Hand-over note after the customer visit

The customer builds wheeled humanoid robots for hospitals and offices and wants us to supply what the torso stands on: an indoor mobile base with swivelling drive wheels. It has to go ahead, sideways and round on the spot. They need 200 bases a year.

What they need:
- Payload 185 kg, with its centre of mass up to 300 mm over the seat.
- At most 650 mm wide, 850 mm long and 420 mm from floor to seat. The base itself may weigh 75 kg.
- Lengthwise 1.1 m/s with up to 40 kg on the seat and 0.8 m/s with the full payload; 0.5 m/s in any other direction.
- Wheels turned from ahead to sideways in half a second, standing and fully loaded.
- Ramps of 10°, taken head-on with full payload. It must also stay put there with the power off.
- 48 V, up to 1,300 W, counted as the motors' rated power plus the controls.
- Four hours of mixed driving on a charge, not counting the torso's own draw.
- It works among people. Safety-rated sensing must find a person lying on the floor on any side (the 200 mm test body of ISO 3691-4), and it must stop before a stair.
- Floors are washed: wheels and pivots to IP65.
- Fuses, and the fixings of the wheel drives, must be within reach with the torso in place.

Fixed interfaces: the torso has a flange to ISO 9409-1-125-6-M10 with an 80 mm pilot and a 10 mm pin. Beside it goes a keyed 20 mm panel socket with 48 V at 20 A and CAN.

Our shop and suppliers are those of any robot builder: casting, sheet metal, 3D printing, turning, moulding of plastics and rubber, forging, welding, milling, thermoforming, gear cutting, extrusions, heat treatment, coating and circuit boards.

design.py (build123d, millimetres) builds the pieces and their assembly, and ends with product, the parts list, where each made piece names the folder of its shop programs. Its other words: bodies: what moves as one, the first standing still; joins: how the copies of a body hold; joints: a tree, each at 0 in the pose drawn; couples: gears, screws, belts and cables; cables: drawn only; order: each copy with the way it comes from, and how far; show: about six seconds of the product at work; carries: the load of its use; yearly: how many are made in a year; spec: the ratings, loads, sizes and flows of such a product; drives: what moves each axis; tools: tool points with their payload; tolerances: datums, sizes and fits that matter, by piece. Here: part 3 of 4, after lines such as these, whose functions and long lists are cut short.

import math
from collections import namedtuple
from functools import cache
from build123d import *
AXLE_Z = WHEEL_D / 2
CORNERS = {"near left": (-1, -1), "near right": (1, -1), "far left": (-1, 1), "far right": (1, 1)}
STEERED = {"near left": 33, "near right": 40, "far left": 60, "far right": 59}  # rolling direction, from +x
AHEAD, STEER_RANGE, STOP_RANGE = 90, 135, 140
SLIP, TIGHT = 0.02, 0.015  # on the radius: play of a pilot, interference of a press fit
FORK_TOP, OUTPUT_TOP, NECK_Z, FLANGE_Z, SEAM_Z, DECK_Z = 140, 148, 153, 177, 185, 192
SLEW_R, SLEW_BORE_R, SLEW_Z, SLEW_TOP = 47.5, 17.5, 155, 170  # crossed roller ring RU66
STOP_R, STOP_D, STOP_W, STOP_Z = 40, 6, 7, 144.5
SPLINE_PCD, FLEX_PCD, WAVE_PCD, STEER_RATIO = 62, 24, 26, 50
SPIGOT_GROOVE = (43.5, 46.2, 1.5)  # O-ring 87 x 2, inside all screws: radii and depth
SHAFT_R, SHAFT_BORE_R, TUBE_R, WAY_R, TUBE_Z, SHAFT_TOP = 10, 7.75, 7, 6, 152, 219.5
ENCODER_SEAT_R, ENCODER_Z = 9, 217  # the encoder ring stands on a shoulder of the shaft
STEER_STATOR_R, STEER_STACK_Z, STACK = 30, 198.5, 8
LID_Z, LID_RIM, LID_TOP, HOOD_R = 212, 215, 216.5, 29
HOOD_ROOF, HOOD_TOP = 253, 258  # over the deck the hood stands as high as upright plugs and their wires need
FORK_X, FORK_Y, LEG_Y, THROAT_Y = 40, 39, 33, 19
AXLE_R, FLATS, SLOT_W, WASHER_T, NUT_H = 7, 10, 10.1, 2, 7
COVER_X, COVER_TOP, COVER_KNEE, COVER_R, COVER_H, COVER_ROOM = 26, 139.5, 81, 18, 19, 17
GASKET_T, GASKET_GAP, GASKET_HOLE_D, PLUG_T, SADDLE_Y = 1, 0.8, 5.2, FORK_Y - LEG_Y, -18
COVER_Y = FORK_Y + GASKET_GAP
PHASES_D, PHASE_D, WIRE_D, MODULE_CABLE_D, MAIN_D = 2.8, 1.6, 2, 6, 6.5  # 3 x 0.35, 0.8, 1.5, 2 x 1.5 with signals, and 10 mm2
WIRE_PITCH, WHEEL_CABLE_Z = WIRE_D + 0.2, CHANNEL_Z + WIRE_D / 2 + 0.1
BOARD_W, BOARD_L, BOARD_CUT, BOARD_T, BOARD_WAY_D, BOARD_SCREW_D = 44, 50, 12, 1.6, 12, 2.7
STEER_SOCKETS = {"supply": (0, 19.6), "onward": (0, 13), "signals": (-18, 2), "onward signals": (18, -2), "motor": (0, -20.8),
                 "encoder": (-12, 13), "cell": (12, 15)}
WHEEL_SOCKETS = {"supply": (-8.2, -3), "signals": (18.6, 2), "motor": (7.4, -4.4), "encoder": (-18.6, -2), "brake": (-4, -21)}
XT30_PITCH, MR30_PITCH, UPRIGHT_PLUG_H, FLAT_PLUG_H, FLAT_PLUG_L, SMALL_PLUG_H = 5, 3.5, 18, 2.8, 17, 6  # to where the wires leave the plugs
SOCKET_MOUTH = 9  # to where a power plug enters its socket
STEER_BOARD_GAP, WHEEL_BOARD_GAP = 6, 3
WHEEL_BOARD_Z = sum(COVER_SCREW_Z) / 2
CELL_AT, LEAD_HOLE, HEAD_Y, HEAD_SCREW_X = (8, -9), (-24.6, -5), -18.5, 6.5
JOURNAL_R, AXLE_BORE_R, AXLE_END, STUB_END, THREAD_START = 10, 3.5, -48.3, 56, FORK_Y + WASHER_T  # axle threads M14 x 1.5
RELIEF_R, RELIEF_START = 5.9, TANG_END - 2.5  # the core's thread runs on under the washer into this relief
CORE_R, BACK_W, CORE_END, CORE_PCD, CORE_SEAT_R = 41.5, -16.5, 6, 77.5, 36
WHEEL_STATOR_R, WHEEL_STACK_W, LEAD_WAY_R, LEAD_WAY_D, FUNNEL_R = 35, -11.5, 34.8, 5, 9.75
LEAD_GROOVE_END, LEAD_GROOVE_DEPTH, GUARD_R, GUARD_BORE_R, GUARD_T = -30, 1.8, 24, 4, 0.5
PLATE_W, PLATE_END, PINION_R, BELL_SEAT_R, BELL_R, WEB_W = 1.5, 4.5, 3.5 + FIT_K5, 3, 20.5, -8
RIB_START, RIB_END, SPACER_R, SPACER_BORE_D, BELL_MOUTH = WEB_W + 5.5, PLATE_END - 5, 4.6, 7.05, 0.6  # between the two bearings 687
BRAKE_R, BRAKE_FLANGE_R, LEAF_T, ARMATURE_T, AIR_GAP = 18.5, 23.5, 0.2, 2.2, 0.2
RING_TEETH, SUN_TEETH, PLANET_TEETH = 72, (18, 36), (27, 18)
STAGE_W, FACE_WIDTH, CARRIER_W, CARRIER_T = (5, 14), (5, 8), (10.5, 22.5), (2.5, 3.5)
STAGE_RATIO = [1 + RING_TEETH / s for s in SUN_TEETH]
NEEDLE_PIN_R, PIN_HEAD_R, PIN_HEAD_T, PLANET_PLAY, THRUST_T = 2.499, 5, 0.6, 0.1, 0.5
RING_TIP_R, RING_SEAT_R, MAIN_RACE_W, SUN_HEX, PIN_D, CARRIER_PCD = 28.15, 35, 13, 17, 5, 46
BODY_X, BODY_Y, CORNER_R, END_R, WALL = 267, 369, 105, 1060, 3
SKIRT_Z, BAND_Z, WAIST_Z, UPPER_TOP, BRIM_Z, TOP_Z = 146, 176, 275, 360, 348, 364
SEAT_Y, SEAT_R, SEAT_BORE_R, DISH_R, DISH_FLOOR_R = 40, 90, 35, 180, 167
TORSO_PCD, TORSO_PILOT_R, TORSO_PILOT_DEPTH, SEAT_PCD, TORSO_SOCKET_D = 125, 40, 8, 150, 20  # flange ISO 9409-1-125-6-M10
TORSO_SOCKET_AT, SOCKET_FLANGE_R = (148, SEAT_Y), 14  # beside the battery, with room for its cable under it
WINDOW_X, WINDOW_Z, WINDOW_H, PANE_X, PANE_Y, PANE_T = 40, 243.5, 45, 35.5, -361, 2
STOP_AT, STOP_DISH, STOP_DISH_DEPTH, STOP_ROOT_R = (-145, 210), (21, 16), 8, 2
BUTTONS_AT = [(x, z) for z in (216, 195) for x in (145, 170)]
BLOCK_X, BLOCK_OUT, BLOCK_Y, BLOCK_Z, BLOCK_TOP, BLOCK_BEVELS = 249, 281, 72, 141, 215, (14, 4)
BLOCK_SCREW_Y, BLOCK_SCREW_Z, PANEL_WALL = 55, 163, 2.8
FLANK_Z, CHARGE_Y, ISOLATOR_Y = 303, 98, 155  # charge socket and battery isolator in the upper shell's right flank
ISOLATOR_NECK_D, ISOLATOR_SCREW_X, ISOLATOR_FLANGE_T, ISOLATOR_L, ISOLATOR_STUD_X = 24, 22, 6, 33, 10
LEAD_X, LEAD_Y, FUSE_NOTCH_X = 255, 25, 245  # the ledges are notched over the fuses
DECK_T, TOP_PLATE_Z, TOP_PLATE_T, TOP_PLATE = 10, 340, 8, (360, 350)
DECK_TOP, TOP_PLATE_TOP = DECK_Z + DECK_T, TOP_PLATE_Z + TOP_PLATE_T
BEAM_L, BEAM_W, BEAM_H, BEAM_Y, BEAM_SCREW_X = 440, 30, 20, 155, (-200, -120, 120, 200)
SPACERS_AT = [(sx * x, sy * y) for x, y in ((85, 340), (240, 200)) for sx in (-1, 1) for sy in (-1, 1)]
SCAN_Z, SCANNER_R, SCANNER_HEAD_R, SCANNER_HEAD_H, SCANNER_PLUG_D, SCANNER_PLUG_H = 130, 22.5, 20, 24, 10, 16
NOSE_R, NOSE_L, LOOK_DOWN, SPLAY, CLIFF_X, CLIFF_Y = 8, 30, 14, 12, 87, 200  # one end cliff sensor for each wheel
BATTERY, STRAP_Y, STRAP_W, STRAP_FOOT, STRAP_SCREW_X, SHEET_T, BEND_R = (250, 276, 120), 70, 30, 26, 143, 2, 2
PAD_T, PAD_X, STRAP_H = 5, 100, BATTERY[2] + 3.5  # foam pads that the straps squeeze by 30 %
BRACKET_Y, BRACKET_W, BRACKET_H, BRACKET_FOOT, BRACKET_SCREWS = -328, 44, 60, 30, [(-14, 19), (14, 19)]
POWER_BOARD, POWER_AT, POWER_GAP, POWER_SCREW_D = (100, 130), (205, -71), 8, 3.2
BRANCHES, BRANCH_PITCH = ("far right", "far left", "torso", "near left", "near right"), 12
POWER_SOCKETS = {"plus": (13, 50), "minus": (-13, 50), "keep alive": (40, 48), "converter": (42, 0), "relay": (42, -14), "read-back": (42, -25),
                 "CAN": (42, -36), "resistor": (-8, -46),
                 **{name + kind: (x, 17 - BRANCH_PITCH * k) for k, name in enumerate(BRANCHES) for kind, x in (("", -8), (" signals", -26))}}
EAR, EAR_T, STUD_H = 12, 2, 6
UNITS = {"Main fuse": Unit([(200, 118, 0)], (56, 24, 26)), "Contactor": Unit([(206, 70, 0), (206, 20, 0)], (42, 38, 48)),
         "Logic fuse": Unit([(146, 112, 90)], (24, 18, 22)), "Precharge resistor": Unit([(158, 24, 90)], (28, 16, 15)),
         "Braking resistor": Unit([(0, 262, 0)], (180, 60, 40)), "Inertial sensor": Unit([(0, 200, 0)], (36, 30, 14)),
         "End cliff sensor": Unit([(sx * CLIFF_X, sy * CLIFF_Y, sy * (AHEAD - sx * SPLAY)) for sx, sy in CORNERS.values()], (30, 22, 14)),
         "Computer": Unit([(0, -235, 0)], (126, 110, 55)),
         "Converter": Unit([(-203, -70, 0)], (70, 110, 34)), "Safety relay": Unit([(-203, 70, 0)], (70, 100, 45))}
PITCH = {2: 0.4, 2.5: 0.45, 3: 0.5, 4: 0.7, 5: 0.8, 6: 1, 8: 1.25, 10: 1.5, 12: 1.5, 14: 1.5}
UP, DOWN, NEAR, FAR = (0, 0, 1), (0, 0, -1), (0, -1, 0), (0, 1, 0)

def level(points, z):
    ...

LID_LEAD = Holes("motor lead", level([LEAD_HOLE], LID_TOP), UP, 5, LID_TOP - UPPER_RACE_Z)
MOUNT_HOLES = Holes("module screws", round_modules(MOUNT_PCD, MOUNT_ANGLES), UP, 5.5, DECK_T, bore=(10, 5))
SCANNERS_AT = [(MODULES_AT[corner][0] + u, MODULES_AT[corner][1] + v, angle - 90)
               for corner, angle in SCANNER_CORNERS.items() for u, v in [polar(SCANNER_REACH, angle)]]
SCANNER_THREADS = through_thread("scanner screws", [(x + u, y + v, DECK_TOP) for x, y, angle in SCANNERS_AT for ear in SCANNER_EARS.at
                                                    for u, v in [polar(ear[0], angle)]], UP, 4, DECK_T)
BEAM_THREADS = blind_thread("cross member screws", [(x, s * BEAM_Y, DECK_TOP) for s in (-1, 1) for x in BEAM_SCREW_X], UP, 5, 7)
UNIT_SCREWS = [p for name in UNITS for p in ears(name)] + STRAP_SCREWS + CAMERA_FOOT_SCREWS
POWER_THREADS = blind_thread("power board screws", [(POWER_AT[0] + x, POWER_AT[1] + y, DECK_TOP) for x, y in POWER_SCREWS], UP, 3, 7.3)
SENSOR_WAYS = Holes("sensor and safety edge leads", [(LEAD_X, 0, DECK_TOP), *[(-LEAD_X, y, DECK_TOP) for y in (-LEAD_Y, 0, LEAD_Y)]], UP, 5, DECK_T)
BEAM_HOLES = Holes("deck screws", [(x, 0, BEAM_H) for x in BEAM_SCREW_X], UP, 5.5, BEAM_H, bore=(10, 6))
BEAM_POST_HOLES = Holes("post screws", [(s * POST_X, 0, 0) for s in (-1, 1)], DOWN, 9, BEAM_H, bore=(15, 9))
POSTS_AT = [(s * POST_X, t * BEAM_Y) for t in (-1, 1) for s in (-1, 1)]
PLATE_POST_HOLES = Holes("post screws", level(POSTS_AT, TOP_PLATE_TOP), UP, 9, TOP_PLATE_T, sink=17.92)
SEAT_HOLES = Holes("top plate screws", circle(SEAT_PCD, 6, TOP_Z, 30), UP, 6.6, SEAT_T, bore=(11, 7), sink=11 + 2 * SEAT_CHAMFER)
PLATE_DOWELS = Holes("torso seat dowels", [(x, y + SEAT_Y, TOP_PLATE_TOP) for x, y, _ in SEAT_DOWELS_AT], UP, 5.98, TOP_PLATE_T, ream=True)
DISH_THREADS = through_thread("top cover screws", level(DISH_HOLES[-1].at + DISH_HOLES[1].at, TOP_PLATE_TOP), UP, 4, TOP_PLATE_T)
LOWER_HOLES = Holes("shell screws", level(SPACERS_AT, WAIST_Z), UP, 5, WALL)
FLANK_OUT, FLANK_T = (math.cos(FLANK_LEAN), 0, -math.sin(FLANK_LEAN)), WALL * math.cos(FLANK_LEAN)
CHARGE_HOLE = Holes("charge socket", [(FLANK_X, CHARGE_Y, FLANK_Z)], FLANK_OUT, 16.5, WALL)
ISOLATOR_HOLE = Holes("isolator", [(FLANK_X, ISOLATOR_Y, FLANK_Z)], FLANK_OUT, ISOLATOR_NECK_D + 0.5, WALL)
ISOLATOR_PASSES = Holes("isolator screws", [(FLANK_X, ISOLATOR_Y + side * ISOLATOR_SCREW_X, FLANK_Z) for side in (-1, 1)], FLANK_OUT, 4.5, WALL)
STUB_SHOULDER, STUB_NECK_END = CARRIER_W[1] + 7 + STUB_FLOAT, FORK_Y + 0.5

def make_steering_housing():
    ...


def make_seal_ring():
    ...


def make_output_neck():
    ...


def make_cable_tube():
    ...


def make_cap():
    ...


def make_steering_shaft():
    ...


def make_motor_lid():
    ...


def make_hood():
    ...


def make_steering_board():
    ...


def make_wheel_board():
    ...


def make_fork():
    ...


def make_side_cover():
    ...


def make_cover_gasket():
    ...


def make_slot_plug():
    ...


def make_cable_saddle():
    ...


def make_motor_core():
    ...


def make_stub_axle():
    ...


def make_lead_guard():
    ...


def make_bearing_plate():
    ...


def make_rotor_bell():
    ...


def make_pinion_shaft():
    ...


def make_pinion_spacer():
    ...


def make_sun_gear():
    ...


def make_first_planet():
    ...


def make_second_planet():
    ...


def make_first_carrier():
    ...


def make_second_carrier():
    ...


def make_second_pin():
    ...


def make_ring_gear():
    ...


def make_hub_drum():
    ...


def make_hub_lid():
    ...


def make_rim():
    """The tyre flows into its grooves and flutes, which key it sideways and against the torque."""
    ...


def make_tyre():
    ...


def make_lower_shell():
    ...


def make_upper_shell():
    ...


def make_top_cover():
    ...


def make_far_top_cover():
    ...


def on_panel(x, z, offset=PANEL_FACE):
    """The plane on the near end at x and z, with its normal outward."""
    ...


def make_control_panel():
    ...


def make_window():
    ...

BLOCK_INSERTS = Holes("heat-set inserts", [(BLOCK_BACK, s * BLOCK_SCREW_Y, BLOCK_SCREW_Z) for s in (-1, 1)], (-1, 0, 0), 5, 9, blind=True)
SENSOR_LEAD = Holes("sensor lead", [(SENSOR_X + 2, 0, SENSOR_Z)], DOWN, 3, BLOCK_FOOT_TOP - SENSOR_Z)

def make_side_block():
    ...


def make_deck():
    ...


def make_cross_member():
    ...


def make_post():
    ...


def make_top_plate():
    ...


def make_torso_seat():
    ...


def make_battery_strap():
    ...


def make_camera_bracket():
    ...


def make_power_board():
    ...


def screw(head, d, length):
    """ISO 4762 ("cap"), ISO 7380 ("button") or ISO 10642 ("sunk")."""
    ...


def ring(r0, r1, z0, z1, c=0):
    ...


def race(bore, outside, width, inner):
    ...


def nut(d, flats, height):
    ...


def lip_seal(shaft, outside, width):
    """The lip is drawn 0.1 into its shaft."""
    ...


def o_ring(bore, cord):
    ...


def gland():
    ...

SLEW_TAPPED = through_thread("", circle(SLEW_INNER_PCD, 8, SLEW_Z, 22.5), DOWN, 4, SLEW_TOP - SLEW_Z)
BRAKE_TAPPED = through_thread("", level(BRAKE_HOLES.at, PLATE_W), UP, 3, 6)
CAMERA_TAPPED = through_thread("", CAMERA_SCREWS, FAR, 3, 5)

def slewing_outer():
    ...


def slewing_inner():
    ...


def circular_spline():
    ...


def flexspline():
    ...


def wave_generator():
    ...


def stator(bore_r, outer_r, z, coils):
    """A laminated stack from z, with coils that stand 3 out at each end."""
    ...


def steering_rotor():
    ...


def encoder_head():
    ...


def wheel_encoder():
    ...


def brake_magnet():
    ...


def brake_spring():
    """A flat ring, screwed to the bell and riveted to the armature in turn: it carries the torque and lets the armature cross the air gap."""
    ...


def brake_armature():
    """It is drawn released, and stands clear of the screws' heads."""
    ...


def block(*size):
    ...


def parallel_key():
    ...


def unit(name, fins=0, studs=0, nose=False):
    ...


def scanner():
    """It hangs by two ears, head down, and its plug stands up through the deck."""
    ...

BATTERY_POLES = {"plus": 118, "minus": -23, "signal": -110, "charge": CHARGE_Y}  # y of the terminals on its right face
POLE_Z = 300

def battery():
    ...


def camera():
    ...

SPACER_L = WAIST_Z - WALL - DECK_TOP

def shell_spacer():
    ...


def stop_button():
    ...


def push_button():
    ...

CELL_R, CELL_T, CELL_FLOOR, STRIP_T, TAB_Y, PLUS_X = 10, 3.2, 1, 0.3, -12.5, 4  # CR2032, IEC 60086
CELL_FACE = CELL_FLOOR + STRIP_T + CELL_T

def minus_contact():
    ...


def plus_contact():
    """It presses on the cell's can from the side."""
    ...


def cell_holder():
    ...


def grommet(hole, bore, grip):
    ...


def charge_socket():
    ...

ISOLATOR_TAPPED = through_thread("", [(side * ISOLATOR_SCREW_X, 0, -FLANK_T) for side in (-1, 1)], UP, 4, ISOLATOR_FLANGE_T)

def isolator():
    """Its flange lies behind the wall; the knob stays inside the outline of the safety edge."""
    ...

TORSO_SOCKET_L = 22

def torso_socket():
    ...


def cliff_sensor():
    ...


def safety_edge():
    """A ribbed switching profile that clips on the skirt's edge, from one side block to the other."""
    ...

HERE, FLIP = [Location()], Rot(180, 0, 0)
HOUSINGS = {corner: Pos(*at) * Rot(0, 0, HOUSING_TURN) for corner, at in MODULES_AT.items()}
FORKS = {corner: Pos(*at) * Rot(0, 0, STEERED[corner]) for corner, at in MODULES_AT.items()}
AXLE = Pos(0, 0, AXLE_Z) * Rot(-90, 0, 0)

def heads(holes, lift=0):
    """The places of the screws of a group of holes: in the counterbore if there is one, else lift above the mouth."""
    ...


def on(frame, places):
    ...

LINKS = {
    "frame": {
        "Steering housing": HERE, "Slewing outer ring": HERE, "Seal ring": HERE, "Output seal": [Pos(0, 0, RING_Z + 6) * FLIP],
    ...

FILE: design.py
IN_MODULE = {name: (link, places) for link, pieces in LINKS.items() for name, places in pieces.items()}
POWER_PLACE, BRACKET_PLACE = Pos(*POWER_AT, DECK_TOP + POWER_GAP), Pos(0, BRACKET_Y, DECK_TOP)
STOP_SEAT, BUTTON_SEATS = on_panel(*STOP_AT).offset(-STOP_DISH_DEPTH).location, [on_panel(*at).location for at in BUTTONS_AT]
CHARGE_SEAT, ISOLATOR_SEAT = (Plane(hole.at[0], x_dir=FAR, z_dir=FLANK_OUT).location for hole in (CHARGE_HOLE, ISOLATOR_HOLE))
SCANNER_PLACES = [Pos(x, y, DECK_Z) * Rot(0, 0, angle) for x, y, angle in SCANNERS_AT]
SIDES = [Location(), Rot(0, 0, 180)]


def fitted(name, shape):
    link, places = IN_MODULE[name]
    frames = HOUSINGS if link in ("frame", "steering rotor") else FORKS
    return [frame * place * shape for frame in frames.values() for place in places]


def each(places, shape):
    return [place * shape for place in places]


def unit_places(name):
    return [Pos(x, y, DECK_TOP) * Rot(0, 0, angle) for x, y, angle in UNITS[name].at]


def on_deck(name, **details):
    return each(unit_places(name), unit(name, **details))


if __name__ == "__main__":
    assembly = Compound(children=[
        Location() * make_deck(),  # Deck-1
        *each([Pos(0, side * BEAM_Y, DECK_TOP) for side in (-1, 1)], make_cross_member()),  # Cross member
        *each(heads(BEAM_THREADS, BEAM_H - BEAM_HOLES.bore[1]), screw("cap", 5, 20)),  # Cross member screw
        *each([Pos(x, y, DECK_TOP + BEAM_H) for x, y in POSTS_AT], make_post()),  # Post
        *each([Pos(x, y, DECK_TOP + BEAM_POST_HOLES.bore[1]) * FLIP for x, y in POSTS_AT], screw("cap", 8, 25)),  # Post foot screw
        Location() * make_top_plate(),  # Top plate-1
        *each(heads(PLATE_POST_HOLES), screw("sunk", 8, 25)),  # Post head screw
        Pos(0, SEAT_Y) * make_torso_seat(),  # Torso seat-1
        *each(on(Pos(0, SEAT_Y), heads(SEAT_HOLES)), screw("cap", 6, 16)),  # Seat screw
        *each(heads(PLATE_DOWELS, -TOP_PLATE_T), ring(0, 3, 0, 16, 0.6)),  # Seat dowel
        Pos(*TORSO_SOCKET_AT, TOP_PLATE_TOP) * torso_socket(),  # Torso socket-1
        Pos(*TORSO_SOCKET_AT, TOP_PLATE_Z - 4) * nut(TORSO_SOCKET_D, 24, 4),  # Torso socket nut-1
        *each(heads(MOUNT_HOLES), screw("cap", 5, 20)),  # Module screw
        Location() * make_lower_shell(),  # Lower shell-1
        Location() * make_upper_shell(),  # Upper shell-1
        *each([Pos(x, y, DECK_TOP) for x, y in SPACERS_AT], shell_spacer()),  # Shell spacer
        *each(heads(LOWER_HOLES, WALL), screw("button", 4, 12)),  # Shell screw
        Location() * make_top_cover(),  # Top cover-1
        Location() * make_far_top_cover(),  # Far top cover-1
        *each(heads(DISH_THREADS, WALL), screw("button", 4, 10)),  # Top cover screw
        CHARGE_SEAT * charge_socket(),  # Charge socket-1
        CHARGE_SEAT * Pos(0, 0, -FLANK_T - 3) * nut(16, 19, 3),  # Charge socket nut-1
        ISOLATOR_SEAT * isolator(),  # Isolator-1
        *each(heads(ISOLATOR_PASSES), screw("button", 4, 8)),  # Isolator screw
        Location() * make_control_panel(),  # Control panel-1
        Plane.XZ.offset(-PANE_Y).location * Pos(0, WINDOW_Z) * make_window(),  # Window-1
        STOP_SEAT * stop_button(),  # Stop button-1
        STOP_SEAT * Pos(0, 0, -PANEL_WALL - 3) * nut(16, 19, 3),  # Stop button nut-1
        *each(BUTTON_SEATS, push_button()),  # Push button
        *each([seat * Pos(0, 0, -PANEL_WALL - 2.52) for seat in BUTTON_SEATS], nut(12, 14, 2.5)),  # Button nut
        *each(SIDES, safety_edge()),  # Safety edge
        *each(SIDES, make_side_block()),  # Side block
        *each([side * p for side in SIDES for p in heads(BLOCK_INSERTS)], ring(2, 2.5, -8, 0)),  # Block insert
        *each([side * p for side in SIDES for p in heads(BLOCK_INSERTS, WALL + 0.15)], screw("button", 4, 10)),  # Block screw
        *each(SIDES, cliff_sensor()),  # Cliff sensor
        Pos(0, 0, DECK_TOP) * battery(),  # Battery-1
        *each([Pos(0, side * STRAP_Y, DECK_TOP) for side in (-1, 1)], make_battery_strap()),  # Battery strap
        *each([Pos(s * PAD_X, t * STRAP_Y, DECK_TOP + BATTERY[2]) for t in (-1, 1) for s in (-1, 1)], block(STRAP_W, STRAP_W, PAD_T)),  # Battery pad
        *each(heads(SENSOR_WAYS), grommet(SENSOR_WAYS.d, 2.4, DECK_T)),  # Deck grommet
        POWER_PLACE * make_power_board(),  # Power board-1
        *each(heads(POWER_THREADS), ring(1.6, 3, 0, POWER_GAP)),  # Power board spacer
        *each(heads(POWER_THREADS, POWER_GAP + BOARD_T), screw("cap", 3, 16)),  # Power board screw
        *on_deck("Main fuse", studs=18),  # Main fuse
        *on_deck("Contactor", studs=12),  # Contactor
        *on_deck("Logic fuse"),  # Logic fuse
        *on_deck("Precharge resistor", fins=3),  # Precharge resistor
        *on_deck("Braking resistor", fins=10),  # Braking resistor
        *on_deck("Inertial sensor"),  # Inertial sensor
        *each(SCANNER_PLACES, scanner()),  # Scanner
        *each([Pos(x, y, DECK_Z - EAR_T) * FLIP for x, y, _ in SCANNER_THREADS.at], screw("button", 4, 10)),  # Scanner screw
        *on_deck("End cliff sensor", nose=True),  # End cliff sensor
        *on_deck("Computer", fins=14),  # Computer
        *on_deck("Converter", fins=7),  # Converter
        *on_deck("Safety relay"),  # Safety relay
        BRACKET_PLACE * make_camera_bracket(),  # Camera bracket-1
        BRACKET_PLACE * camera(),  # Camera-1
        *each(on(BRACKET_PLACE, heads(CAMERA_TAPPED, SHEET_T)), screw("button", 3, 6)),  # Camera screw
        *each([Pos(x, y, DECK_TOP + EAR_T) for x, y in UNIT_SCREWS], screw("button", 4, 8)),  # Equipment screw
        *fitted("Steering housing", make_steering_housing()),  # Steering housing
        *fitted("Slewing outer ring", slewing_outer()),  # Slewing outer ring
        *fitted("Slewing inner ring", slewing_inner()),  # Slewing inner ring
        *fitted("Seal ring", make_seal_ring()),  # Seal ring
        *fitted("Output seal", lip_seal(55, 63, 5)),  # Output seal
        *fitted("Stop pin", ring(0, STOP_D / 2, 0, 10, 0.5)),  # Stop pin
        *fitted("Outer ring screw", screw("sunk", 4, 30)),  # Outer ring screw
        *fitted("Seal ring dowel", ring(0, 2, 0, 26, 0.4)),  # Seal ring dowel
        *fitted("Module dowel", ring(0, 2, 0, 20, 0.4)),  # Module dowel
        *fitted("Output neck", make_output_neck()),  # Output neck
        *fitted("Inner ring screw", screw("cap", 4, 20)),  # Inner ring screw
        *fitted("Cable tube", make_cable_tube()),  # Cable tube
        *fitted("Flexspline", flexspline()),  # Flexspline
        *fitted("Flexspline screw", screw("cap", 4, 10)),  # Flexspline screw
        *fitted("Circular spline", circular_spline()),  # Circular spline
        *fitted("Spline screw", screw("cap", 3, 12)),  # Spline screw
        *fitted("Wave generator", wave_generator()),  # Wave generator
        *fitted("Wave screw", screw("cap", 3, 6)),  # Wave screw
        *fitted("Steering shaft", make_steering_shaft()),  # Steering shaft
        *fitted("Shaft bearing inner", race(20, 27, 4, True)),  # Shaft bearing inner
        *fitted("Shaft bearing outer", race(20, 27, 4, False)),  # Shaft bearing outer
        *fitted("Shaft wave washer", ring(11.8, 13.4, 0, 0.7)),  # Shaft wave washer
        *fitted("Steering rotor", steering_rotor()),  # Steering rotor
        *fitted("Steering stator", stator(18, STEER_STATOR_R, STEER_STACK_Z, 12)),  # Steering stator
        *fitted("Cap", make_cap()),  # Cap
        *fitted("Cap O-ring", o_ring(126, 2)),  # Cap O-ring
        *fitted("Spigot O-ring", o_ring(2 * SPIGOT_GROOVE[0], 2)),  # Spigot O-ring
        *fitted("Motor O-ring", o_ring(2 * STEER_STATOR_R, 1)),  # Motor O-ring
        *fitted("Hood O-ring", o_ring(2 * HOOD_R, 1)),  # Hood O-ring
        *fitted("Cap screw", screw("cap", 3, 10)),  # Cap screw
        *fitted("Motor lid", make_motor_lid()),  # Motor lid
        *fitted("Motor lid screw", screw("sunk", 2.5, 8)),  # Motor lid screw
        *fitted("Encoder ring", ring(ENCODER_SEAT_R + SLIP, 14, 0, SHAFT_TOP - ENCODER_Z)),  # Encoder ring
        *fitted("Encoder head", encoder_head()),  # Encoder head
        *fitted("Head screw", screw("cap", 2, 5)),  # Head screw
        *fitted("Steering board", make_steering_board()),  # Steering board
        *fitted("Steering board spacer", ring(1.35, 2.25, 0, STEER_BOARD_GAP)),  # Steering board spacer
        *fitted("Steering board screw", screw("cap", 2.5, 12)),  # Steering board screw
        *fitted("Hood", make_hood()),  # Hood
        *fitted("Hood screw", screw("cap", 3, 12)),  # Hood screw
        *fitted("Gland", gland()),  # Gland
        *fitted("Lead grommet", grommet(LID_LEAD.d, PHASES_D, LID_LEAD.depth)),  # Lead grommet
        *fitted("Board grommet", grommet(BOARD_WAY_D, 9, BOARD_T)),  # Board grommet
        *fitted("Cell holder", cell_holder()),  # Cell holder
        *fitted("Minus contact", minus_contact()),  # Minus contact
        *fitted("Plus contact", plus_contact()),  # Plus contact
        *fitted("Backup cell", ring(0, CELL_R, 0, CELL_T, 0.1)),  # Backup cell
        *fitted("Fork", make_fork()),  # Fork
        *fitted("Fork dowel", ring(0, 2, 0, 10, 0.4)),  # Fork dowel
        *fitted("Fork screw", screw("cap", 4, 35)),  # Fork screw
        *fitted("Wheel board", make_wheel_board()),  # Wheel board
        *fitted("Wheel board spacer", ring(1.35, 2.25, 0, WHEEL_BOARD_GAP)),  # Wheel board spacer
        *fitted("Wheel board screw", screw("cap", 2.5, 8)),  # Wheel board screw
        *fitted("Thermal pad", block(24, 8, WHEEL_BOARD_GAP - 0.5)),  # Thermal pad
        *fitted("Cover gasket", make_cover_gasket()),  # Cover gasket
        *fitted("Gasket spacer", ring(1.6, 2.5, 0, GASKET_GAP)),  # Gasket spacer
        *fitted("Slot plug", make_slot_plug()),  # Slot plug
        *fitted("Cable saddle", make_cable_saddle()),  # Cable saddle
        *fitted("Side cover", make_side_cover()),  # Side cover
        *fitted("Cover screw", screw("cap", 3, 20)),  # Cover screw
        *fitted("Motor core", make_motor_core()),  # Motor core
        *fitted("Wheel stator", stator(24, WHEEL_STATOR_R, WHEEL_STACK_W, 18)),  # Wheel stator
        *fitted("Lead guard", make_lead_guard()),  # Lead guard
        *fitted("Wheel encoder", wheel_encoder()),  # Wheel encoder
        *fitted("Encoder screw", screw("cap", 2, 4)),  # Encoder screw
        *fitted("Bearing plate", make_bearing_plate()),  # Bearing plate
        *fitted("Pinion bearing inner", race(7, 14, 5, True)),  # Pinion bearing inner
        *fitted("Pinion bearing outer", race(7, 14, 5, False)),  # Pinion bearing outer
        *fitted("Pinion spacer", make_pinion_spacer()),  # Pinion spacer
        *fitted("Pinion shim", ring(3.55, SPACER_R, 0, 0.5)),  # Pinion shim
        *fitted("Plate pin", ring(0, 1.5, 0, 6, 0.3)),  # Plate pin
        *fitted("Brake magnet", brake_magnet()),  # Brake magnet
        *fitted("Brake screw", screw("sunk", 3, 8)),  # Brake screw
        *fitted("Brake armature", brake_armature()),  # Brake armature
        *fitted("Brake spring", brake_spring()),  # Brake spring
        *fitted("Armature screw", screw("button", 2.5, 4)),  # Armature screw
        *fitted("Pinion shaft", make_pinion_shaft()),  # Pinion shaft
        *fitted("Pinion key", parallel_key()),  # Pinion key
        *fitted("Rotor bell", make_rotor_bell()),  # Rotor bell
        *fitted("Wheel rotor", ring(BELL_R, 23.5, -12, -3)),  # Wheel rotor
        *fitted("Encoder magnet", ring(0, 5, 0, 1.5, 0.15)),  # Encoder magnet
        *fitted("Ring gear", make_ring_gear()),  # Ring gear
        *fitted("Ring gear screw", screw("cap", 3, 8)),  # Ring gear screw
        *fitted("First carrier", make_first_carrier()),  # First carrier
        *fitted("First pin", ring(0, PIN_D / 2, 0, 8, 0.5)),  # First pin
        *fitted("Planet shim", ring(2.55, 3.4, 0, THRUST_T)),  # Planet shim

        *fitted("First planet", make_first_planet()),  # First planet
        *fitted("Planet bearing inner", race(5, 11, 5, True)),  # Planet bearing inner
        *fitted("Planet bearing outer", race(5, 11, 5, False)),  # Planet bearing outer
        *fitted("Sun gear", make_sun_gear()),  # Sun gear
        *fitted("Pilot bearing inner", race(5, 11, 5, True)),  # Pilot bearing inner
        *fitted("Pilot bearing outer", race(5, 11, 5, False)),  # Pilot bearing outer
        *fitted("Second carrier", make_second_carrier()),  # Second carrier
        *fitted("Second pin", make_second_pin()),  # Second pin
        *fitted("Thrust washer", ring(2.55, PIN_HEAD_R, 0, THRUST_T)),  # Thrust washer
        *fitted("Second planet", make_second_planet()),  # Second planet
        *fitted("Needle cage", ring(2.52, 4, 0.1, 7.9)),  # Needle cage
        *fitted("Carrier screw", screw("button", 3, 6)),  # Carrier screw
        *fitted("Hub drum", make_hub_drum()),  # Hub drum
        *fitted("Main bearing inner", race(70, 85, 7, True)),  # Main bearing inner
        *fitted("Main bearing outer", race(70, 85, 7, False)),  # Main bearing outer
        *fitted("Far bearing inner", race(15, 28, 7, True)),  # Far bearing inner
        *fitted("Far bearing outer", race(15, 28, 7, False)),  # Far bearing outer
        *fitted("Far seal", lip_seal(18, 24, 3)),  # Far seal
        *fitted("Stub axle", make_stub_axle()),  # Stub axle
        *fitted("Hub lid", make_hub_lid()),  # Hub lid
        *fitted("Lid O-ring", o_ring(83, 1)),  # Lid O-ring
        *fitted("Lid screw", screw("sunk", 3, 8)),  # Lid screw
        *fitted("Near bearing inner", race(20, 32, 7, True)),  # Near bearing inner
        *fitted("Near bearing outer", race(20, 32, 7, False)),  # Near bearing outer
        *fitted("Near seal", lip_seal(20, 28, 4)),  # Near seal
        *fitted("Rim", make_rim()),  # Rim
        *fitted("Tyre", make_tyre()),  # Tyre
        *fitted("Rim screw", screw("cap", 4, 10)),  # Rim screw
        *fitted("Axle washer", ring(7.1, 13, 0, WASHER_T)),  # Axle washer
        *fitted("Axle nut", nut(14, 21, NUT_H)),  # Axle nut
    ])

# ---------------------------------------------------------------- cables
def world(frame, *points):
    return [(frame * Pos(*p)).position for p in points]


def cable(d, colour, corners, bodies=("frame",)):
    """A cable along straight runs with bends of 3.1 diameters; bodies: the body at each corner, the last one for the rest."""
    corners, through = [Vector(p) for p in corners], []
    for k, here in enumerate(corners):
        come = (here - corners[k - 1] if k else corners[1] - here).normalized()
        go = (corners[k + 1] - here).normalized() if k + 1 < len(corners) else come
        back = 3.1 * d * math.tan(math.radians(come.get_angle(go) / 2))
        ends = [(here - come * back, come), (here + go * back, go)] if back > 0.01 else [(here, go)]
        through += [[bodies[min(k, len(bodies) - 1)], [round(v, 2) for v in at], [round(v, 4) for v in way]] for at, way in ends]
    return {"d": d, "finish": colour + " rubber", "through": through}


def over(start, lane, end, *via):
    """Up from one terminal to the height lane, across by the points via, and down onto the other."""
    return [start, (*start[:2], lane), *level(via, lane), (*end[:2], lane), end]


def steering_plug(name, height=SMALL_PLUG_H - 0.4, dx=0):
    return STEER_SOCKETS[name][0] + dx, STEER_SOCKETS[name][1], LID_TOP + STEER_BOARD_GAP + BOARD_T + height


def wheel_plug(name, height=SMALL_PLUG_H - 0.4, dx=0, dz=0):
    return WHEEL_SOCKETS[name][0] + dx, -FORK_Y - WHEEL_BOARD_GAP - BOARD_T - height, WHEEL_BOARD_Z + WHEEL_SOCKETS[name][1] + dz


def module_cables(corner):
    housing, fork, wheel, body = HOUSINGS[corner], FORKS[corner], FORKS[corner] * AXLE, f"{corner} fork"
    lane, groove = 1.1 - COVER_Y - COVER_ROOM, BACK_W - LEAD_GROOVE_DEPTH / 2

    def down_onto(name):
        x, y, z = wheel_plug(name)
        return [(x, lane, z), (x, y, z)]

    def wheel_wire(k, colour, start, top, *end):
        x = k * WIRE_PITCH
        return cable(WIRE_D, colour, [*world(housing, *over(start, top, (x, 0, SHAFT_TOP - 5))),
                                      *world(fork, (x, 0, TUBE_Z), (x, 0, WHEEL_CABLE_Z), (x, SADDLE_Y - PLUG_T - 2, WHEEL_CABLE_Z), *end)], ["frame"] * 4 + [body])

    def supply_wire(k, colour, side):
        x, y, z = wheel_plug("supply", FLAT_PLUG_H, side * XT30_PITCH / 2, SOCKET_MOUTH)
        return wheel_wire(k, colour, steering_plug("onward", SOCKET_MOUTH, side * XT30_PITCH / 2), HOOD_ROOF - 4.5, (x / 2, y, WHEEL_CABLE_Z),
                          (x, y, z + FLAT_PLUG_L - SOCKET_MOUTH), (x, y, z))

    def phase_wire(k):
        x, (plug_x, y, z) = k * (PHASE_D + 0.05), wheel_plug("motor", FLAT_PLUG_H, k * MR30_PITCH, -FLAT_PLUG_L)
        inside = world(wheel, (x, LEAD_GROOVE_END - 1, BACK_W + 1.9), (x, -GUARD_R - 2.5, groove), (x, -1.7, groove), (x, -1.7, lane + 1.7))
        return cable(PHASE_D, "red", [*inside, *world(fork, (x + k + 1, lane + 1.7, AXLE_Z + 10), (plug_x, y, z - 2), (plug_x, y, z + 1))], [body])

    def cell_wire(k, colour, x, z):
        """A loop long enough to lift the hood and pull the plug."""
        loop = over((x, -24.2, z), HOOD_ROOF - 14 - 2 * k, steering_plug("cell", dx=0.5 - k), (22, -12), (12, -4 - k), (25 - 2 * k, 6))
        return cable(0.8, colour, world(housing, (x, CELL_AT[1] + TAB_Y, z), *loop))

    return [
        supply_wire(-1, "black", -1), supply_wire(0, "red", 1),
        wheel_wire(1, "grey", steering_plug("onward signals"), HOOD_ROOF - 10, (2 * WIRE_PITCH, lane, WHEEL_CABLE_Z), *down_onto("signals")),
        cable(WIRE_D, "grey", world(housing, *over(steering_plug("signals"), HOOD_ROOF - 7, steering_plug("supply", dx=-2))[:3])),
        cable(PHASES_D, "red", world(housing, *over((*LEAD_HOLE, STEER_STACK_Z + STACK + 2), HOOD_ROOF - 2, steering_plug("motor", SOCKET_MOUTH)))),
        cable(1.6, "grey", world(housing, (0, HEAD_Y - 3.5, LID_TOP + 2), *over((0, -27.2, LID_TOP + 2), HOOD_ROOF - 15, steering_plug("encoder"), (-14, -21)))),
        cell_wire(0, "black", CELL_AT[0], HOOD_ROOF - CELL_FLOOR - STRIP_T / 2), cell_wire(1, "red", CELL_AT[0] + PLUS_X, HOOD_ROOF - CELL_FACE + STRIP_T),
        *[phase_wire(k) for k in (-1, 0, 1)],
        cable(1.6, "grey", [*world(wheel, (-1.6, 1.4, BACK_W + GUARD_T), (-1.6, 1.4, lane), (-10, -4, lane)),
                            *world(fork, (-11, lane, WHEEL_BOARD_Z - 16), *down_onto("encoder"))], [body]),
        cable(1.2, "blue", [*world(wheel, (0, BRAKE_FLANGE_R - 0.5, 0.5), (0, 36, 0.5), (0, 36, groove), (1.6, 1.4, groove), (1.6, 1.4, lane)),
                            *world(fork, *down_onto("brake"))], [body]),
    ]


def socket(name, height=SOCKET_MOUTH):
    return POWER_AT[0] + POWER_SOCKETS[name][0], POWER_AT[1] + POWER_SOCKETS[name][1], DECK_TOP + POWER_GAP + BOARD_T + height


def terminal(name, dx=0, dy=0, copy=0, dz=0):
    """A point on a unit's top, or dz from it."""
    return tuple(world(unit_places(name)[copy], (dx, dy, UNITS[name].size[2] + dz))[0])


def stud(name, dx, copy=0):
    return terminal(name, dx, 0, copy, STUD_H)


def pole(name):
    return BATTERY[0] / 2 + 8, BATTERY_POLES[name], POLE_Z


def from_behind(seat, depth, lane, end, *via):
    """From the back of a panel button up to the height lane, across, and down onto a terminal."""
    start, knee = world(seat, (0, 0, -depth), (0, 0, -depth - 7))
    return [start, *over(tuple(knee), lane, end, *via)]


def from_lower_button(seat, lane, end, *via):
    return [*world(seat, (0, 0, -12), (0, 0, -18)), *over(tuple(world(seat, (-10, 12, -18))[0]), lane, end, *via)]


def from_scanner(copy, side, z, *via):
    """Up from one side of a scanner's plug to the height z, and on by the points via."""
    start = tuple(world(SCANNER_PLACES[copy], (2 * side, 0, SCANNER_PLUG_H))[0])
    return [start, *level([start, *via], z)]


def from_cliff_sensor(corner, z, *via):
    start = terminal("End cliff sensor", copy=list(CORNERS).index(corner))
    return [start, *level([start, *via], z)]


def from_isolator(side, length):
    """Straight out from one of its two studs."""
    return [tuple(p) for p in world(ISOLATOR_SEAT, *[(side * ISOLATOR_STUD_X, 0, -ISOLATOR_L - STUD_H - d) for d in (0, length)])]


def onto(run, end):
    return [*run, (*end[:2], run[-1][2]), end]


def gland_top(corner):
    return tuple(world(HOUSINGS[corner], steering_plug("supply", SOCKET_MOUTH))[0])


def base_cables():
    feeds = {"near right": (302, [(197, -195)]), "near left": (312, [(180, -186)]),
             "far right": (328, [(197, 185)]), "far left": (336, [(184, 60), (184, 190)])}
    sensor_lead = [SENSOR_LEAD.at[0], (*SENSOR_LEAD.at[0][:2], SKIRT_Z + 4)]
    left, right = terminal("Computer", -63)[0], terminal("Computer", 63)[0]
    return [
        *[cable(MODULE_CABLE_D, "black", over(socket(corner), lane, gland_top(corner), *via)) for corner, (lane, via) in feeds.items()],
        cable(MODULE_CABLE_D, "black", over(socket("torso"), 290, (*TORSO_SOCKET_AT, TOP_PLATE_TOP - TORSO_SOCKET_L), (160, -78))),
        # The signal cores leave each cable's jacket above its power plug.
        *[cable(WIRE_D, "grey", onto([socket(name, UPRIGHT_PLUG_H + 6)], socket(f"{name} signals", SMALL_PLUG_H - 0.4))) for name in BRANCHES],
        cable(MAIN_D, "red", [pole("plus"), (150, BATTERY_POLES["plus"], POLE_Z), *from_isolator(-1, 20)[::-1]]),
        cable(MAIN_D, "red", [from_isolator(1, 30)[0], *over(from_isolator(1, 30)[1], 262, stud("Main fuse", -18))]),
        cable(MAIN_D, "red", onto([stud("Contactor", 12)], stud("Main fuse", 18))),
        cable(MAIN_D, "red", [stud("Contactor", -12), stud("Contactor", -12, 1)]),
        cable(MAIN_D, "red", onto([stud("Contactor", 12, 1)], socket("plus", 8))),
        cable(MAIN_D, "black", onto([pole("minus")], socket("minus", 8))),
        *[cable(1.6, "red", onto(level([stud("Contactor", dx, 1), *via], stud("Contactor", dx, 1)[2]), terminal("Precharge resistor", -dx)))
          for dx, via in ((-12, []), (12, [(206, 10)]))],
        cable(2.5, "red", onto([stud("Main fuse", -18)], terminal("Logic fuse", 7))),
        cable(2.5, "red", over(terminal("Logic fuse", -7), 244, socket("keep alive"), (234, 98), (245, 80))),
        cable(5, "orange", over(socket("resistor"), 282, terminal("Braking resistor", 80), (146, -70), (138, 100), (138, 190))),
        cable(1.6, "yellow", over(terminal("Braking resistor", -80), 253, terminal("Safety relay", 28, 44), (-120, 190), (-178, 186))),
        cable(4, "black", over(socket("converter"), 250, terminal("Converter", 20, -45), (222, -110), (218, -174), (-183, -174))),
        cable(3, "purple", [socket("CAN"), *level([socket("CAN"), (226, -182), (100, -182), (80, -200), (right, -200)], 244)]),
        cable(2, "grey", [pole("signal"), (142, BATTERY_POLES["signal"], POLE_Z), (136, -196, 288), (47, -196, 288), terminal("Computer", 47, 39)]),
        cable(4, "red", [pole("charge"), (160, CHARGE_Y, POLE_Z), *world(CHARGE_SEAT, (0, 0, -36), (0, 0, -16))]),
        cable(3.5, "black", over(terminal("Converter", 4, -45), 274, terminal("Computer", -55, 45), (-199, -176), (-90, -176))),
        cable(3, "black", over(terminal("Converter", 20, 45), 262, terminal("Safety relay", 20, -40))),
        cable(3, "grey", onto(from_scanner(0, 1, 258, (160, 320), (-108, 320), (-112, 180), (-185, 176)), terminal("Safety relay", 18, 30))),
        cable(3, "grey", onto(from_scanner(1, 1, 258, (-230, -150)), terminal("Safety relay", -27, -42))),
        cable(3, "blue", from_scanner(0, -1, 246, (160, 320), (-102, 320), (-104, 190), (-134, 170), (-134, -140), (-110, -200), (left, -200))),
        cable(3, "blue", from_scanner(1, -1, 250, (-160, -300), (-90, -275), (left, -275))),
        cable(3, "yellow", over(terminal("Safety relay", 10, 42), 290, terminal("Contactor", -2, 14), (-193, 180), (204, 180))),
        cable(3, "yellow", over(terminal("Safety relay", 2, 42), 294, terminal("Contactor", -2, 14, 1), (-201, 174), (199, 174), (199, 70))),
        cable(3, "yellow", over(socket("relay"), 266, terminal("Safety relay", 8, -42), (224, -130), (222, -178), (-190, -178))),
        cable(2, "yellow", over(socket("read-back"), 258, terminal("Safety relay", 14, -42), (220, -130), (218, -174), (-184, -174))),
        cable(2.5, "grey", over(terminal("Safety relay", 28, -30), 280, terminal("Computer", -46, 45), (-133, 0), (-133, -166))),
        cable(2.5, "grey", over(terminal("Inertial sensor"), 286, terminal("Computer", -38, 45), (-139, 168), (-139, -160))),
        cable(3, "blue", [(21, BRACKET_Y - 12, WINDOW_Z), (36, BRACKET_Y - 12, WINDOW_Z), *over((36, -308, WINDOW_Z), 270, terminal("Computer", 0, -48))]),
        cable(2, "yellow", from_behind(STOP_SEAT, 22, 262, terminal("Safety relay", -10, -42), (-120, -270), (-120, -196), (-213, -190))),
        cable(1.6, "red", [*from_behind(BUTTON_SEATS[0], 12, 266, (110, -286, 296)), (136, -200, 296),
                           *[(x, BATTERY_POLES["signal"], POLE_Z + 4) for x in (141, pole("signal")[0])]]),
        cable(1.6, "blue", from_behind(BUTTON_SEATS[1], 12, 261, terminal("Safety relay", -4, -42), (106, -298), (-100, -298), (-116, -192), (-207, -185))),
        cable(1.6, "grey", from_lower_button(BUTTON_SEATS[2], 270, terminal("Computer", 38, -48), (100, -296))),
        cable(2, "yellow", from_lower_button(BUTTON_SEATS[3], 256, terminal("Safety relay", -11, -42), (110, -298), (-96, -298), (-112, -190), (-214, -182))),
        *[cable(2, "grey", [*[(s * x, y, z) for x, y, z in sensor_lead],
                            *over((s * LEAD_X, 0, 170), 270, terminal("Computer", s * 55, 20), (s * 221, -40), (s * 215, -188), (s * 100, -192))]) for s in (1, -1)],
        *[cable(2, "grey", from_cliff_sensor(f"far {side}", 236, (s * 132, 172), (s * 132, -170), (s * 85, -215), (s * right, -215)))
          for side, s in (("left", -1), ("right", 1))],
        *[cable(2, "grey", from_cliff_sensor(f"near {side}", 230, (s * right, -CLIFF_Y))) for side, s in (("left", -1), ("right", 1))],
        *[cable(1.6, "yellow", [(1.9 - BODY_X, s * (BLOCK_Y + 1), SKIRT_Z + 4), (1.9 - BODY_X, s * (LEAD_Y + 15), SKIRT_Z + 4),
                                *over((-LEAD_X, s * LEAD_Y, 170), 254 + s, terminal("Safety relay", -28, 15 * s))]) for s in (-1, 1)],
    ]


# ---------------------------------------------------------------- product
def made(name, material, finish, folder=None, **more):
    return name, {"folder": folder or name.lower().replace(" ", "_"), "material": material, "finish": finish, **more}


def bought(name, what, finish=None, grams=None, material=None, threads=None):
    words = {"bought": what, "finish": finish, "grams": grams, "material": material, "threads": threads}
    return name, {word: value for word, value in words.items() if value}


def tapped(h):
    return [{"male": False, "d": h.d, "pitch": PITCH[h.d], "from": list(p), "to": list(Vector(p) - Vector(h.out) * h.thread)} for p in h.at]


def thread(male, d, pitch, z0, z1):
    return [{"male": male, "d": d, "pitch": pitch, "from": [0, 0, z0], "to": [0, 0, z1]}]


def bearing(name, what, grams=None):
    return [bought(f"{name} {side}", what, "steel", grams and grams * share, grams and "bearing steel 100Cr6") for side, share in (("inner", 0.4), ("outer", 0.6))]


ALLOY, GEAR_STEEL, SHAFT_STEEL = "aluminium 6061-T6", "case-hardening steel 16MnCr5", "alloy steel 42CrMo4"
RIM_STEEL, SHEET_ALLOY = "structural steel S355", "aluminium 5052-H32"
SILVER, DARK, BLACK, WHITE = "aluminium", "#3a3a3c paint", "blackened steel", "#f4f4f4 plastic"
WAVE_SET, SLEWING_RING = "strain wave reducer, flat component set size 20, 50:1", "crossed roller bearing RU66 UU, 35 x 95 x 15"
STEERING_MOTOR, WHEEL_MOTOR = "frameless motor 60 x 8, 48 V 100 W, 0.32 N m, 3000 rpm", "frameless motor 70 x 8, 48 V 200 W, 0.64 N m, 3000 rpm"
SMALL_BEARING = "ball bearing 685-ZZ C4, 5 x 11 x 5"  # of its 0.014 to 0.029 of clearance the two press fits take 0.012
CELL_CLIP = "self-adhesive coin cell clip holder, 20 mm"
BRAKE = "power-off permanent magnet brake 24 V 5 W, coil -10 to 120 C, 0.8 N m, 47 x 9.5, armature on a leaf spring"
CLIFF_SENSOR = "infrared distance sensor 5 V for cliffs, range 1 m"
PIECES = dict([
    *[made(name, ALLOY, SILVER) for name in ("Steering housing", "Seal ring", "Output neck", "Cap", "Motor lid", "Hood", "Fork", "Bearing plate",
                                             "Cross member", "Post", "Top plate", "Torso seat")],
    *[made(name, ALLOY, DARK) for name in ("Side cover", "Hub drum", "Hub lid")],
    *[made(name, GEAR_STEEL, "steel") for name in ("Pinion shaft", "Sun gear", "First planet", "Second planet", "Second pin", "Ring gear")],
    *[made(name, SHAFT_STEEL, "steel") for name in ("Steering shaft", "Rotor bell", "Pinion spacer", "First carrier", "Second carrier")],
    made("Motor core", SHAFT_STEEL, "steel", threads=thread(True, 2 * AXLE_R, PITCH[2 * AXLE_R], AXLE_END, RELIEF_START)),
    made("Stub axle", SHAFT_STEEL, "steel", threads=thread(True, 2 * AXLE_R, PITCH[2 * AXLE_R], STUB_END, STUB_NECK_END)),
    made("Rim", RIM_STEEL, BLACK), made("Tyre", "TPU", "#e0820a plastic"), made("Cable tube", "acetal (POM)", "white plastic"),
    made("Lead guard", "stainless steel 304", "steel"),
    *[made(name, "rubber NBR", "black rubber") for name in ("Cover gasket", "Slot plug", "Cable saddle")], made("Deck", ALLOY, "#f4f4f4 paint"),
    *[made(name, "ABS", WHITE) for name in ("Lower shell", "Upper shell", "Top cover", "Far top cover", "Control panel", "Side block")],
    made("Window", "PC", "#b4b6b8 plastic"),
    *[made(name, SHEET_ALLOY, SILVER) for name in ("Battery strap", "Camera bracket")],
    *[made(name, "FR4", "green plastic") for name in ("Steering board", "Wheel board", "Power board")],
    *[bought(name, what) for name, what in {
        "Cross member screw": "ISO4762 M5x20", "Post foot screw": "ISO4762 M8x25", "Post head screw": "ISO10642 M8x25", "Seat screw": "ISO4762 M6x16",
        "Module screw": "ISO4762 M5x20", "Shell screw": "ISO7380 M4x12", "Top cover screw": "ISO7380 M4x10", "Block insert": "INSERT M4x8",
        "Block screw": "ISO7380 M4x10", "Power board screw": "ISO4762 M3x16", "Camera screw": "ISO7380 M3x6", "Equipment screw": "ISO7380 M4x8",
        "Plate pin": "ISO2338 3x6", "Outer ring screw": "ISO10642 M4x30", "Inner ring screw": "ISO4762 M4x20", "Flexspline screw": "ISO4762 M4x10",
        "Spline screw": "ISO4762 M3x12", "Wave screw": "ISO4762 M3x6", "Cap screw": "ISO4762 M3x10", "Head screw": "ISO4762 M2x5",
        "Steering board screw": "ISO4762 M2.5x12", "Hood screw": "ISO4762 M3x12", "Fork dowel": "ISO2338 4x10", "Fork screw": "ISO4762 M4x35",
        "Wheel board screw": "ISO4762 M2.5x8", "Encoder screw": "ISO4762 M2x4", "Brake screw": "ISO10642 M3x8", "Armature screw": "ISO7380 M2.5x4",
        "Ring gear screw": "ISO4762 M3x8", "First pin": "ISO2338 5x8", "Axle nut": "ISO4035 M14x1.5",
        "Scanner screw": "ISO7380 M4x10", "Isolator screw": "ISO7380 M4x8",
        "Seal ring dowel": "ISO2338 4x26", "Module dowel": "ISO2338 4x20", "Seat dowel": "ISO2338 6x16", "Motor lid screw": "ISO10642 M2.5x8",
        "Encoder magnet": "MAGNET 10x1.5", "Cap O-ring": "ORING 126x2", "Spigot O-ring": "ORING 87x2", "Motor O-ring": "ORING 60x1",
        "Hood O-ring": "ORING 58x1", "Lid O-ring": "ORING 83x1"}.items()],
    bought("Stop pin", "hardened dowel pin ISO 8734 6 x 10", "steel", 2.2, "bearing steel 100Cr6"),
    bought("Cover screw", "ISO4762 M3x20", BLACK), bought("Rim screw", "ISO4762 M4x10", BLACK), bought("Lid screw", "ISO10642 M3x8", BLACK),
    bought("Carrier screw", "ISO7380 M3x6", BLACK), bought("Gland", "GLAND M12", "black plastic"),
    *bearing("Near bearing", "BEARING 6804"), *bearing("Far bearing", "BEARING 6902"),
    *bearing("Planet bearing", SMALL_BEARING, 1.6), *bearing("Pilot bearing", SMALL_BEARING, 1.6), *bearing("Main bearing", "ball bearing 6714-2RS, 70 x 85 x 7", 70),
    *bearing("Shaft bearing", "ball bearing 6704-ZZ, 20 x 27 x 4", 6), *bearing("Pinion bearing", "ball bearing 687-ZZ C4, 7 x 14 x 5", 3),
    bought("Needle cage", "needle roller bearing cage K 5x8x8", "steel", 1, "bearing steel 100Cr6"),
    bought("Slewing outer ring", SLEWING_RING, "steel", 360, "bearing steel 100Cr6"),
    bought("Slewing inner ring", SLEWING_RING, "steel", 260, "bearing steel 100Cr6", tapped(SLEW_TAPPED)),
    bought("Circular spline", WAVE_SET, "steel", 65, SHAFT_STEEL), bought("Flexspline", WAVE_SET, "steel", 25, SHAFT_STEEL),
    bought("Wave generator", WAVE_SET, "steel", 50, SHAFT_STEEL),
    bought("Steering stator", STEERING_MOTOR, "copper", 140), bought("Steering rotor", STEERING_MOTOR, BLACK, 48),
    bought("Wheel stator", WHEEL_MOTOR, "copper", 170), bought("Wheel rotor", WHEEL_MOTOR, BLACK, 28),
    bought("Brake magnet", BRAKE, BLACK, 52, threads=tapped(BRAKE_TAPPED)), bought("Brake armature", BRAKE, "steel", 12),
    ("Brake spring", {**bought("Brake spring", BRAKE, "steel", 0.8, "spring steel")[1], "flexible": True}),
    bought("Encoder ring", "magnetic encoder ring 18 x 28", BLACK, 5), bought("Encoder head", "multi-turn encoder read head, 17 bit, 3.3 V", "black plastic", 2),
    bought("Wheel encoder", "magnetic encoder module, 14 bit, 3.3 V", "green plastic", 1), bought("Backup cell", "lithium coin cell CR2032", "steel", 3),
    bought("Cell holder", CELL_CLIP, "black plastic", 1, "PA6"),
    bought("Minus contact", CELL_CLIP, "steel", 0.07, "spring steel"), bought("Plus contact", CELL_CLIP, "steel", 0.04, "spring steel"),
    *[bought(name, f"rubber grommet {size}", "black rubber", grams, "rubber NBR") for name, size, grams in
      (("Lead grommet", "for hole 5, cable 2.8", 0.14), ("Board grommet", "slit, for hole 12, bore 9", 0.2), ("Deck grommet", "for hole 5, cable 2", 0.23))],
    bought("Battery pad", "self-adhesive foam pad 30 x 30 x 5", "black rubber", 0.7, "foam"),
    *[bought(name, f"lip seal {size}", "black rubber", grams, "rubber NBR") for name, size, grams in
      (("Output seal", "55 x 63 x 5", 5), ("Near seal", "20 x 28 x 4", 2), ("Far seal", "18 x 24 x 3", 1))],
    bought("Shaft wave washer", "wave spring washer 27 x 23.6, free height 1.6, 60 N at 0.7", "steel", 0.3, "spring steel"),
    bought("Pinion shim", "shim ring 9.2 x 7.1 x 0.5", "steel", 0.1, "spring steel"),  # picked to give the brake 0.2 of air
    bought("Pinion key", "key steel DIN 6880 2 x 2, cut to length", "steel", 0.1, "steel C45"), bought("Axle washer", "washer 14 x 26 x 2", "steel", 6, "spring steel"),
    bought("Planet shim", "shim ring 6.8 x 5.1 x 0.5", "steel", 0.06, "spring steel"),
    bought("Thrust washer", "hardened shim ring DIN 988 5 x 10 x 0.5", "steel", 0.2, "spring steel"),
    *[bought(name, f"spacer sleeve {size}", "brass", grams, "brass C360") for name, size, grams in
      (("Steering board spacer", "4.5 x 2.7 x 6", 0.5), ("Wheel board spacer", "4.5 x 2.7 x 3", 0.25), ("Power board spacer", "6 x 3.2 x 8", 1.4),
       ("Gasket spacer", "5 x 3.2 x 0.8", 0.08))],
    bought("Thermal pad", "thermal pad 24 x 8 x 2.5", "grey rubber", 1.2, "silicone"),
    bought("Shell spacer", "hexagon standoff M4 x 70, male-female", "zinc steel", 29, "free-cutting steel 11SMnPb30",
           thread(True, 4, 0.7, 0, -6) + thread(False, 4, 0.7, SPACER_L, SPACER_L - 10)),
    bought("Stop button", "emergency stop button 16 mm, two break contacts, 24 V", WHITE, 18, threads=thread(True, 16, 1, 0, -8)),
    bought("Push button", "push button 12 mm, two make contacts, 60 V 1 A", WHITE, 6, threads=thread(True, 12, 0.75, 0, -12)),
    bought("Charge socket", "charge socket 16 mm, 58 V 10 A", "zinc steel", 15, threads=thread(True, 16, 1, 0, -16)),
    *[bought(name, "panel nut M16x1", "zinc steel", 2, "brass C360", thread(False, 16, 1, 0, 3)) for name in ("Stop button nut", "Charge socket nut")],
    bought("Torso socket", "keyed panel socket 20 mm, two contacts 60 V 20 A and six for signals", "zinc steel", 30, threads=thread(True, TORSO_SOCKET_D, 1, 0, -13)),
    bought("Torso socket nut", "panel nut M20x1", "zinc steel", 6, "brass C360", thread(False, TORSO_SOCKET_D, 1, 0, 4)),
    bought("Button nut", "panel nut M12x0.75", "zinc steel", 1, "brass C360", thread(False, 12, 0.75, 0, 2.5)),
    bought("Safety edge", "clip-on safety edge, ribbed, 24 V", "#c4c4c4 rubber", 90, "rubber EPDM"),
    bought("Cliff sensor", CLIFF_SENSOR, WHITE, 10), bought("End cliff sensor", CLIFF_SENSOR + ", with flange", WHITE, 16),
    bought("Battery", "LiFePO4 battery 48 V 25 Ah, 15 cells, 75 A peak, with BMS, protection and thermistor", "#27466e plastic", 13000),
    bought("Main fuse", "fuse holder with MIDI fuse 58 V 70 A", "black plastic", 60), bought("Contactor", "DC contactor 48 V 100 A, coil 24 V", "black plastic", 190),
    bought("Isolator", "battery isolator switch 60 V 100 A, for panel mounting", "black plastic", 90, threads=tapped(ISOLATOR_TAPPED)),
    bought("Logic fuse", "fuse holder with blade fuse 58 V 7.5 A", "black plastic", 15),
    bought("Precharge resistor", "resistor 47 ohm 25 W in aluminium housing", "#b89a3c paint", 15),
    bought("Braking resistor", "braking resistor 2.7 ohm 300 W, 3 kW for 5 s, with thermal switch", "#b89a3c paint", 750),
    bought("Inertial sensor", "inertial sensor, USB", "#b02020 paint", 30), bought("Scanner", "laser scanner 270 degrees, 24 V 3 W, with safety outputs", "#d8d8d8 plastic", 250),
    bought("Computer", "fanless computer 24 V 40 W with CAN and inputs", "dark grey paint", 1100),
    bought("Converter", "DC converter 36-60 V to 24 V 240 W, regulated to 1 %", "aluminium", 480),
    bought("Safety relay", "configurable two-channel safety relay 24 V, 16 inputs, six contacts 60 V 3 A", "yellow plastic", 260),
    bought("Camera", "depth camera 42 x 42 x 23, USB", "dark grey paint", 60, threads=tapped(CAMERA_TAPPED)),
])


def copies(corner, *names):
    """The names of one module's copies of these pieces."""
    k = list(CORNERS).index(corner)
    return [f"{name}-{k * len(IN_MODULE[name][1]) + n + 1}" for name in names for n in range(len(IN_MODULE[name][1]))]


def numbered(name, count):
    return [f"{name}-{n + 1}" for n in range(count)]


def way(frame, direction):
    return [round(v, 6) for v in (frame * Pos(*direction)).position - frame.position]


def module_bodies(corner):
    bodies = {f"{corner} {link}": copies(corner, *LINKS[link]) for link in ("fork", "steering rotor", "wheel", "wheel rotor", "carrier")}
    for link in ("first planet", "second planet"):
        bodies |= {f"{corner} {link} {n + 1}": [copies(corner, name)[n] for name in LINKS[link]] for n in range(3)}
    return bodies


def module_joints(corner):
    def hinge(name, parent, moves, frame, **more):
        return {"name": f"{corner} {name}", "type": "hinge", "on": parent if parent == "frame" else f"{corner} {parent}", "moves": f"{corner} {moves}",
                "at": list(frame.position), "axis": way(frame, UP), **more}

    # The steering range is the controller's; the stop pin meets the end of its groove 5 degrees further on.
    fork, ahead = FORKS[corner], AHEAD - STEERED[corner]
    return [hinge("steering", "frame", "fork", fork * Pos(0, 0, (SLEW_Z + SLEW_TOP) / 2), range=[ahead - STEER_RANGE, ahead + STEER_RANGE]),
            hinge("steering motor", "frame", "steering rotor", fork * Pos(0, 0, STEER_STACK_Z)),
            hinge("travel", "fork", "wheel", fork * AXLE),
            hinge("wheel motor", "fork", "wheel rotor", fork * AXLE),
            hinge("carrier", "fork", "carrier", fork * AXLE * Pos(0, 0, STAGE_W[1])),
            *[hinge(f"first planet {n + 1}", "carrier", f"first planet {n + 1}", fork * p) for n, p in enumerate(IN_MODULE["First planet"][1])],
            *[hinge(f"second planet {n + 1}", "wheel", f"second planet {n + 1}", fork * p) for n, p in enumerate(IN_MODULE["Second planet"][1])]]


def module_couples(corner):
    def couple(follows, drive, ratio, between, **more):
        return {"follows": f"{corner} {follows}", "drive": f"{corner} {drive}", "ratio": ratio, "between": between, **more}

    ring_gear, = copies(corner, "Ring gear")
    first, second = copies(corner, "First planet"), copies(corner, "Second planet")
    return [couple("steering motor", "steering", -STEER_RATIO, copies(corner, "Wave generator", "Flexspline"), unit=True),
            couple("carrier", "travel", STAGE_RATIO[1], [*copies(corner, "Sun gear"), second[0]], planet=True),
            couple("wheel motor", "carrier", STAGE_RATIO[0], [*copies(corner, "Pinion shaft"), first[0]], planet=True),
            *[couple(f"first planet {n + 1}", "carrier", -RING_TEETH / PLANET_TEETH[0], [first[n], ring_gear], planet=True) for n in range(3)],
            *[couple(f"second planet {n + 1}", "travel", -RING_TEETH / PLANET_TEETH[1], [second[n], ring_gear], planet=True) for n in range(3)]]


# Grommets snap into their holes, the slot plug and cable saddle wedge in, and the thermal pad sticks by its own tack
# The cable tube carries no load, and the steering board's grommet shuts it in from above.
# All screws and the axle nuts take thread locker, which also seals the carrier screws; it is no join here
# Liquid flange sealant lies on the seal ring's pilot and top face, between output neck and fork, and on the near axle's seat and shoulder;
#   it is no join here
MODULE_JOINS = [
    ("Stop pin", "Seal ring", "press"), ("Output seal", "Seal ring", "press"), ("Cable tube", "Output neck", "press"), ("Steering stator", "Cap", "glue"),
    ("Steering rotor", "Steering shaft", "glue"), ("Encoder ring", "Steering shaft", "glue"), ("Shaft bearing inner", "Steering shaft", "press"),
    ("Cell holder", "Hood", "glue"), ("Backup cell", "Cell holder", "snap"), ("Lead grommet", "Motor lid", "press"),
    ("Board grommet", "Steering board", "press"), ("Slot plug", "Fork", "press"), ("Cable saddle", "Fork", "press"), ("Plate pin", "Bearing plate", "press"),
    ("Fork dowel", "Fork", "press"), ("Wheel stator", "Motor core", "glue"), ("Pinion bearing outer", "Bearing plate", "press"),
    ("Pinion bearing inner", "Pinion shaft", "press"), ("Pilot bearing inner", "Pinion shaft", "press"), ("Pinion key", "Pinion shaft", "press"),
    ("Rotor bell", "Pinion shaft", "press"), ("Wheel rotor", "Rotor bell", "glue"), ("Encoder magnet", "Rotor bell", "glue"),
    ("Sun gear", "First carrier", "press"), ("First pin", "First carrier", "press"), ("Planet bearing inner", "First pin", "press"),
    ("Planet bearing outer", "First planet", "press"), ("Pilot bearing outer", "Sun gear", "press"), ("Second pin", "Second carrier", "press"),
    ("Main bearing outer", "Hub drum", "press"), ("Near bearing outer", "Hub lid", "press"), ("Far bearing outer", "Hub drum", "press"),
    ("Seal ring dowel", "Seal ring", "press"), ("Module dowel", "Steering housing", "press"),
    ("Near seal", "Hub lid", "press"), ("Far seal", "Hub drum", "press"), ("Tyre", "Rim", "overmould"),
    ("Thermal pad", "Fork", "glue")]


def module_joins(corner):
    return [[a, others[n % len(others)], how] for one, other, how in MODULE_JOINS for others in [copies(corner, other)] for n, a in enumerate(copies(corner, one))]


def put(names, direction=None, travel=40):
    return {"put": names, **({"from": list(direction), "travel": travel} if direction else {})}
